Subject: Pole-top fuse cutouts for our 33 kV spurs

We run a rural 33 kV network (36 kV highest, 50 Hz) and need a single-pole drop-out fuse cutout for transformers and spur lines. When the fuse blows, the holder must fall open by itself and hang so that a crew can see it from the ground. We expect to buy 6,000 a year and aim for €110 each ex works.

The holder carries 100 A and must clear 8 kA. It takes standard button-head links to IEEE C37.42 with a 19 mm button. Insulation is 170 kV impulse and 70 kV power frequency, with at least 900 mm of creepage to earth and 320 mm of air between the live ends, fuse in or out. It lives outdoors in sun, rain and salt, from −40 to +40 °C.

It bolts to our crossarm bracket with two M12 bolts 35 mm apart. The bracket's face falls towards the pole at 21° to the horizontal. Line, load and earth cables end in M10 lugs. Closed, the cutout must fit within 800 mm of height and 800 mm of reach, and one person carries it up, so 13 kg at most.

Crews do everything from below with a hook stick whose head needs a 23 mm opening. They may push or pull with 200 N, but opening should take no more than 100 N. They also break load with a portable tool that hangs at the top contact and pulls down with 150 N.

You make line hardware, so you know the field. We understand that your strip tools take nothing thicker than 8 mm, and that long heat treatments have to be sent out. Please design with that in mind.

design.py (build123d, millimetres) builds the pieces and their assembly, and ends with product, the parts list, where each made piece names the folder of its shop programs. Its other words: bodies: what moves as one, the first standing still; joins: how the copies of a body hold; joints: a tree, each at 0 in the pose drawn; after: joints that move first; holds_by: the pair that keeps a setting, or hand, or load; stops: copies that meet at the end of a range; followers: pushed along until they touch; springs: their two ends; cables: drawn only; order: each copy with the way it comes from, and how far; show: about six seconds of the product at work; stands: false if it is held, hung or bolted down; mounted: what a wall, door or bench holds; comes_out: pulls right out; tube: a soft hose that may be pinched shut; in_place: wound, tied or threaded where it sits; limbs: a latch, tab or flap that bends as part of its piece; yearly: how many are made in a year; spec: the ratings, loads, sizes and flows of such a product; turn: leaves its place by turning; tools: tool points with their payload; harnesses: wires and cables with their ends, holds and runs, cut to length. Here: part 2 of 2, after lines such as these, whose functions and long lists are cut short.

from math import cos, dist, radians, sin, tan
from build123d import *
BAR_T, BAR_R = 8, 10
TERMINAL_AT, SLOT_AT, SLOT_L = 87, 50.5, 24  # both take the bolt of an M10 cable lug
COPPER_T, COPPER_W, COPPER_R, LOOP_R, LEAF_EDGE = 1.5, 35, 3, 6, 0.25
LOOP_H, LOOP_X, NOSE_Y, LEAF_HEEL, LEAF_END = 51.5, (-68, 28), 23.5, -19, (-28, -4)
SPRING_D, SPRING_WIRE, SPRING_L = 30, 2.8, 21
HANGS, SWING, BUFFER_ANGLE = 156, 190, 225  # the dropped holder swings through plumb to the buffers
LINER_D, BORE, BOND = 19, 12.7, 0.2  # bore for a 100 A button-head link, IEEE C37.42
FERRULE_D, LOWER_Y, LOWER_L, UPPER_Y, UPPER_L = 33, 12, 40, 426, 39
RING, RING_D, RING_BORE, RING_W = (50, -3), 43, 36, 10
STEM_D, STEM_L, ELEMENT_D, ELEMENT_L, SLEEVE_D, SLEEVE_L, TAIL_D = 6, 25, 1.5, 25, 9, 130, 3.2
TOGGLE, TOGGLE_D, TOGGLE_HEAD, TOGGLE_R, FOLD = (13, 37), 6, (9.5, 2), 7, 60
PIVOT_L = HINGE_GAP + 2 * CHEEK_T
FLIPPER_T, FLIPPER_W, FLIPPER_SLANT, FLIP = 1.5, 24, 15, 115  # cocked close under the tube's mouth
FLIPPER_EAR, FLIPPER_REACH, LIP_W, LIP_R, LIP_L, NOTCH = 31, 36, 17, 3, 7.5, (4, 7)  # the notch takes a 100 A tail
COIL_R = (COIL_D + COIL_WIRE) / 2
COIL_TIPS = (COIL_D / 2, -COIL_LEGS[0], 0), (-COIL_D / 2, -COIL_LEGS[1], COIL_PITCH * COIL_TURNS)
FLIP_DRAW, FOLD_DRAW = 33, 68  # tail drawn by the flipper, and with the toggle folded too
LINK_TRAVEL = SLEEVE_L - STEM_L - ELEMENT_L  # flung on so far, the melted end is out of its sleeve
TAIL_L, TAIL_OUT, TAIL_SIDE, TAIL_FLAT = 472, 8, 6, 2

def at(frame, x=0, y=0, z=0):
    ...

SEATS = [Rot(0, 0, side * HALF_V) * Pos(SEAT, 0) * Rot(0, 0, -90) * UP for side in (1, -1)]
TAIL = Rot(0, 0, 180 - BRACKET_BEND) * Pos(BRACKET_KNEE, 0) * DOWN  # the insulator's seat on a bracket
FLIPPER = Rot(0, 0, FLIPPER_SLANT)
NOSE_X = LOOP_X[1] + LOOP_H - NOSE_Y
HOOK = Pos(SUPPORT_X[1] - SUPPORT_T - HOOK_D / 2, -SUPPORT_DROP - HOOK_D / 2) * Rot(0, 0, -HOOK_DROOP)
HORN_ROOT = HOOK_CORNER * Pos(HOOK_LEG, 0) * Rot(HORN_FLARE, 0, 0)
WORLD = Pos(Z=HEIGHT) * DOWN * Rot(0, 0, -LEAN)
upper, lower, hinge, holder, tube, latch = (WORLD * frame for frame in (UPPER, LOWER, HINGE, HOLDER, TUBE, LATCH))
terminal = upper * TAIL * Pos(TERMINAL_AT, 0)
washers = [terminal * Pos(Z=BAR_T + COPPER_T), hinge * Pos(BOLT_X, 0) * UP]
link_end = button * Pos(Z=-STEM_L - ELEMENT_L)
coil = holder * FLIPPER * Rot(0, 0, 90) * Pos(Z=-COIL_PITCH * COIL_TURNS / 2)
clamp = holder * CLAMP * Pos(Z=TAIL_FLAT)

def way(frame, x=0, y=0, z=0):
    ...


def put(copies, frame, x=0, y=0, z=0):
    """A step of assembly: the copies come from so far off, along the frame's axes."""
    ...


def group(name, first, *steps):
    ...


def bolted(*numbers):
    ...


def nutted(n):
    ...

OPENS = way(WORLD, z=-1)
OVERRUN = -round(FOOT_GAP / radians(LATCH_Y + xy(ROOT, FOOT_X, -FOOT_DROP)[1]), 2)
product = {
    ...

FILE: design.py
    "stands": False,
    "mounted": ["Base-1"],
    "bodies": {
        "frame": ["Base-1"],
        "trunnion": ["Trunnion-1", "Flipper shaft-1", "Flipper spring-1", "Clamp stud-1", "Clamp washer-1", "Clamp lock washer-1", "Clamp nut-1"],
        "tube": ["Fuse tube-1", "Arc liner-1", "Upper ferrule-1", "Lower ferrule-1", "Ferrule pin-1", "Ferrule pin-2", "Cap-1", "Toggle pin-1", "Link head-1"],
        "flipper": ["Flipper-1"],
        "link end": ["Link terminal-1"],
    },
    "joins": [
        *[[f"Stiffener-{n}", "Base-1", "weld"] for n in (1, 2)], ["Hook rod-1", "Support bar-1", "weld"],  # MIG fillets
        *[[f"End fitting-{n}", f"Core rod-{(n + 1) // 2}", "crimp"] for n in (1, 2, 3, 4)],  # drawn as bored, before the dies close them
        *[[f"Housing-{(n + 1) // 2}", f"End fitting-{n}", "overmould"] for n in (1, 2, 3, 4)],
        *[[f"Housing-{n}", f"Core rod-{n}", "overmould"] for n in (1, 2)],
        *[[copy, "Fuse tube-1", "glue"] for copy in ("Arc liner-1", "Upper ferrule-1", "Lower ferrule-1")],
        ["Ferrule pin-1", "Lower ferrule-1", "press"], ["Ferrule pin-2", "Upper ferrule-1", "press"],
        ["Clamp stud-1", "Trunnion-1", "glue"],  # thread locker
        ["Toggle pin-1", "Lower ferrule-1", "stake"], ["Flipper shaft-1", "Trunnion-1", "stake"],
    ],
    "joints": [
        {"name": "swing", "type": "hinge", "on": "frame", "moves": "trunnion", "at": at(holder), "axis": OPENS, "range": [OVERRUN, SWING],
         "holds_by": "hand"},  # the leaf's socket latches it shut; open, it hangs free and lifts out of its pockets
        {"name": "toggle", "type": "hinge", "on": "trunnion", "moves": "tube", "at": at(holder, *TOGGLE), "axis": -OPENS, "range": [0, FOLD],
         "after": {"melt": LINK_TRAVEL, "flip": FLIP, "swing": 70}, "holds_by": "load"},  # until the link melts the flipper's catch holds it with 35 N; the link bears 23 N
        {"name": "flip", "type": "hinge", "on": "trunnion", "moves": "flipper", "at": at(holder), "axis": OPENS, "range": [0, FLIP], "after": {"melt": LINK_TRAVEL}},
        {"name": "melt", "type": "slide", "on": "tube", "moves": "link end", "at": at(link_end), "axis": way(tube, y=-1), "range": [0, LINK_TRAVEL],
         "comes_out": True},  # the link is one piece until its element melts
    ],
    "limbs": [{"name": "leaf", "of": "Contact leaf-1", "box": [[LOOP_X[0] + COPPER_R, -LOOP_H, -COPPER_W], [2 * NOSE_X, 2 * LOOP_H, COPPER_W]],
               "at": at(latch, LOOP_X[0] + COPPER_R, LOOP_H + COPPER_T / 2), "axis": -OPENS, "range": [-4.5, 4], "with": ["Guide pin-1", "Guide rivet-1"]}],  # the whole loop bends
    "followers": [{"joint": "leaf", "between": ["leaf", "Cap-1"], "toward": -1}],
    "stops": [
        {"joint": "swing", "at": OVERRUN, "between": ["Upper ferrule-1", "Support bar-1"]}, {"joint": "swing", "at": SWING, "between": ["Trunnion-1", "Hinge-1"]},
        {"joint": "toggle", "at": 0, "between": ["Lower ferrule-1", "Trunnion-1"]}, {"joint": "toggle", "at": FOLD, "between": ["Lower ferrule-1", "Trunnion-1"]},
        {"joint": "flip", "at": 0, "between": ["Flipper-1", "Lower ferrule-1"]}, {"joint": "flip", "at": FLIP, "between": ["Flipper-1", "Trunnion-1"]},
    ],
    "springs": [
        {"copy": "Contact spring-1", "from": ["frame", at(latch, y=SPRING_L)], "to": ["leaf", at(latch)]},
        {"copy": "Flipper spring-1", "from": ["trunnion", at(coil, *COIL_TIPS[0])], "to": ["flipper", at(coil, *COIL_TIPS[1])]},
    ],
    "harnesses": [{  # the link's own tail: taut round the flipper, it holds it cocked until the element melts
        "name": "Link tail", "after": "Cap-1",
        "ends": {"link": {"on": "Link terminal-1", "by": "lead", "at": at(link_end, z=-STEM_L), "out": way(tube, y=-1)},
                 "clamp": {"on": "Trunnion-1", "by": "screw", "at": at(clamp, -TAIL_OUT, TAIL_SIDE, -TAIL_FLAT / 2), "out": way(clamp, x=-1)}},  # it goes on round the stud
        "runs": [["link", TAIL_L, at(tube, (TAIL_D - BORE) / 2, LOWER_Y), at(holder * FLIPPER, FLIPPER_REACH + TAIL_D, LIP_R - COIL_R),
                  *[at(holder * FLIPPER, x, -COIL_R - TAIL_D) for x in (FLIPPER_REACH - LIP_R, -COIL_R)], "clamp"]],
        "cables": [{"kind": "1x6 grey tinned copper flex", "d": TAIL_D, "from": "link", "to": "clamp", "cores": [["L", "1", "1", "silver", 25]]}],
    }],
    "order": [
        {"put": ["Base-1"]}, put("Stiffener-1, Stiffener-2", WORLD, x=-60),
        *[step for n, seat in enumerate(SEATS, 1) for step in (
            group(f"insulator {n}", f"Core rod-{n}", put(f"End fitting-{2 * n - 1}", WORLD * seat, z=-40), put(f"End fitting-{2 * n}", WORLD * seat, z=40),
                  {"put": [f"Housing-{n}"], "in_place": "poured"}),  # injected
            put(f"@insulator {n}", WORLD * seat, z=30), *bolted(2 * n - 1, 2 * n))],
        group("lower contact", "Hinge-1", put("Hinge contact-1, Hinge contact-2", hinge, y=-80), put("Backup spring-1, Backup spring-2", hinge, y=-80),
              put("Lock washer M5-1, Lock washer M5-2", hinge, y=-20), put("Contact screw-1, Contact screw-2", hinge, y=-20),
              put("Lower strap-1", hinge, y=30), put("Terminal bracket-2", hinge, y=30),
              put("Hinge rivet-1", hinge, y=30), put("Carriage bolt-2", hinge, y=-45), *nutted(2)),
        put("@lower contact", lower * TAIL, z=30), *bolted(7, 8),
        group("ejector", "Flipper-1", put("Flipper spring-1", holder * FLIPPER, y=20)),
        group("holder", "Arc liner-1", {"put": ["Fuse tube-1"], "in_place": "wound"}, put("Lower ferrule-1", tube, y=-50), put("Upper ferrule-1", tube, y=40),
              put("Ferrule pin-1, Ferrule pin-2", tube, z=-15), put("Trunnion-1", holder, x=-30), put("Toggle pin-1", holder, z=35),
              put("@ejector", holder * FLIPPER, y=-30), put("Flipper shaft-1", holder, z=PIVOT_L + 10), put("Clamp stud-1", clamp, z=20),
              *[put(copy, clamp, z=25) for copy in ("Clamp washer-1", "Clamp lock washer-1", "Clamp nut-1")],
              put("Link head-1, Link terminal-1", tube, y=SLEEVE_L + 5), put("Cap-1", tube, y=20)),
        put("@holder", hinge, y=50) | {"turn": {"at": at(holder), "axis": OPENS, "angle": HANGS}},
        group("hooks", "Support bar-1", put("Hook rod-1", upper, y=-30)),
        group("arm", "Backing arm-1", put("Guide pin-1", latch, y=40), put("Contact spring-1", latch, y=-25)),
        group("upper contact", "Contact leaf-1", put("@arm", latch, z=60), put("Guide rivet-1", latch, y=-60),  # the spring is squeezed to pass over the socket
              put("Terminal bracket-1", upper, y=-30), put("@hooks", upper, y=-30), put("Arm rivet-1", upper, y=30), put("Arm bolt-1", upper, y=40), *nutted(3)),
        put("@upper contact", latch, y=90), *bolted(5, 6),  # span and aim are set on the raised holder before the fitting bolts are tightened
        put("Carriage bolt-1", terminal, z=-42), *nutted(1),
    ],
    "show": [
        {"move": {"melt": FLIP_DRAW, "flip": FLIP}, "seconds": 0.6},  # the element melts; the flipper frees the toggle and draws the tail
        {"move": {"swing": 25, "toggle": 26.8, "melt": 49}, "seconds": 0.4},  # the toggle folds and the cap sinks out of its socket
        {"move": {"swing": 57, "toggle": FOLD, "melt": FOLD_DRAW}, "seconds": 0.4},
        {"move": {"swing": SWING, "toggle": 0, "melt": LINK_TRAVEL}, "seconds": 1.4},  # the holder drops open
        {"move": {"swing": HANGS}, "seconds": 0.8},
        {"move": {"melt": 0, "flip": 0}, "seconds": 1},  # a new link is fitted
        {"move": {"swing": 0}, "seconds": 2},  # the hook stick closes it
    ],
    "spec": {
        "volts": 33000, "amps": 100, "hz": 50, "ka": 8, "bil_kv": 170, "watts_lost": 15, "cooling": "AN", "ip": "IP00", "grams": 11350,  # amps: the holder's rating
        "mates": [["Carriage bolt-1", "stud M10", at(washers[0]), way(terminal, z=1)],
                  ["Lower strap-1", "lug M10", at(lower * TAIL, TERMINAL_AT, 0, BAR_T + COPPER_T), way(lower * TAIL, z=1)]],
        "swap": {"pull": way(hinge, y=1), "grip": "Trunnion-1", "release": "swing", "live": True, "tools": True},
        "loads": [*[{"on": "Upper ferrule-1", "newtons": 200, "way": pull, "at": at(tube, RING[0], UPPER_Y + RING[1])} for pull in (way(tube, x=1), way(tube, y=-1))],  # hook stick
                  {"on": "Hook rod-1", "newtons": 150, "way": way(tube, y=-1), "at": at(upper * HOOK * HORN_ROOT)}],  # load-break tool
    },
}
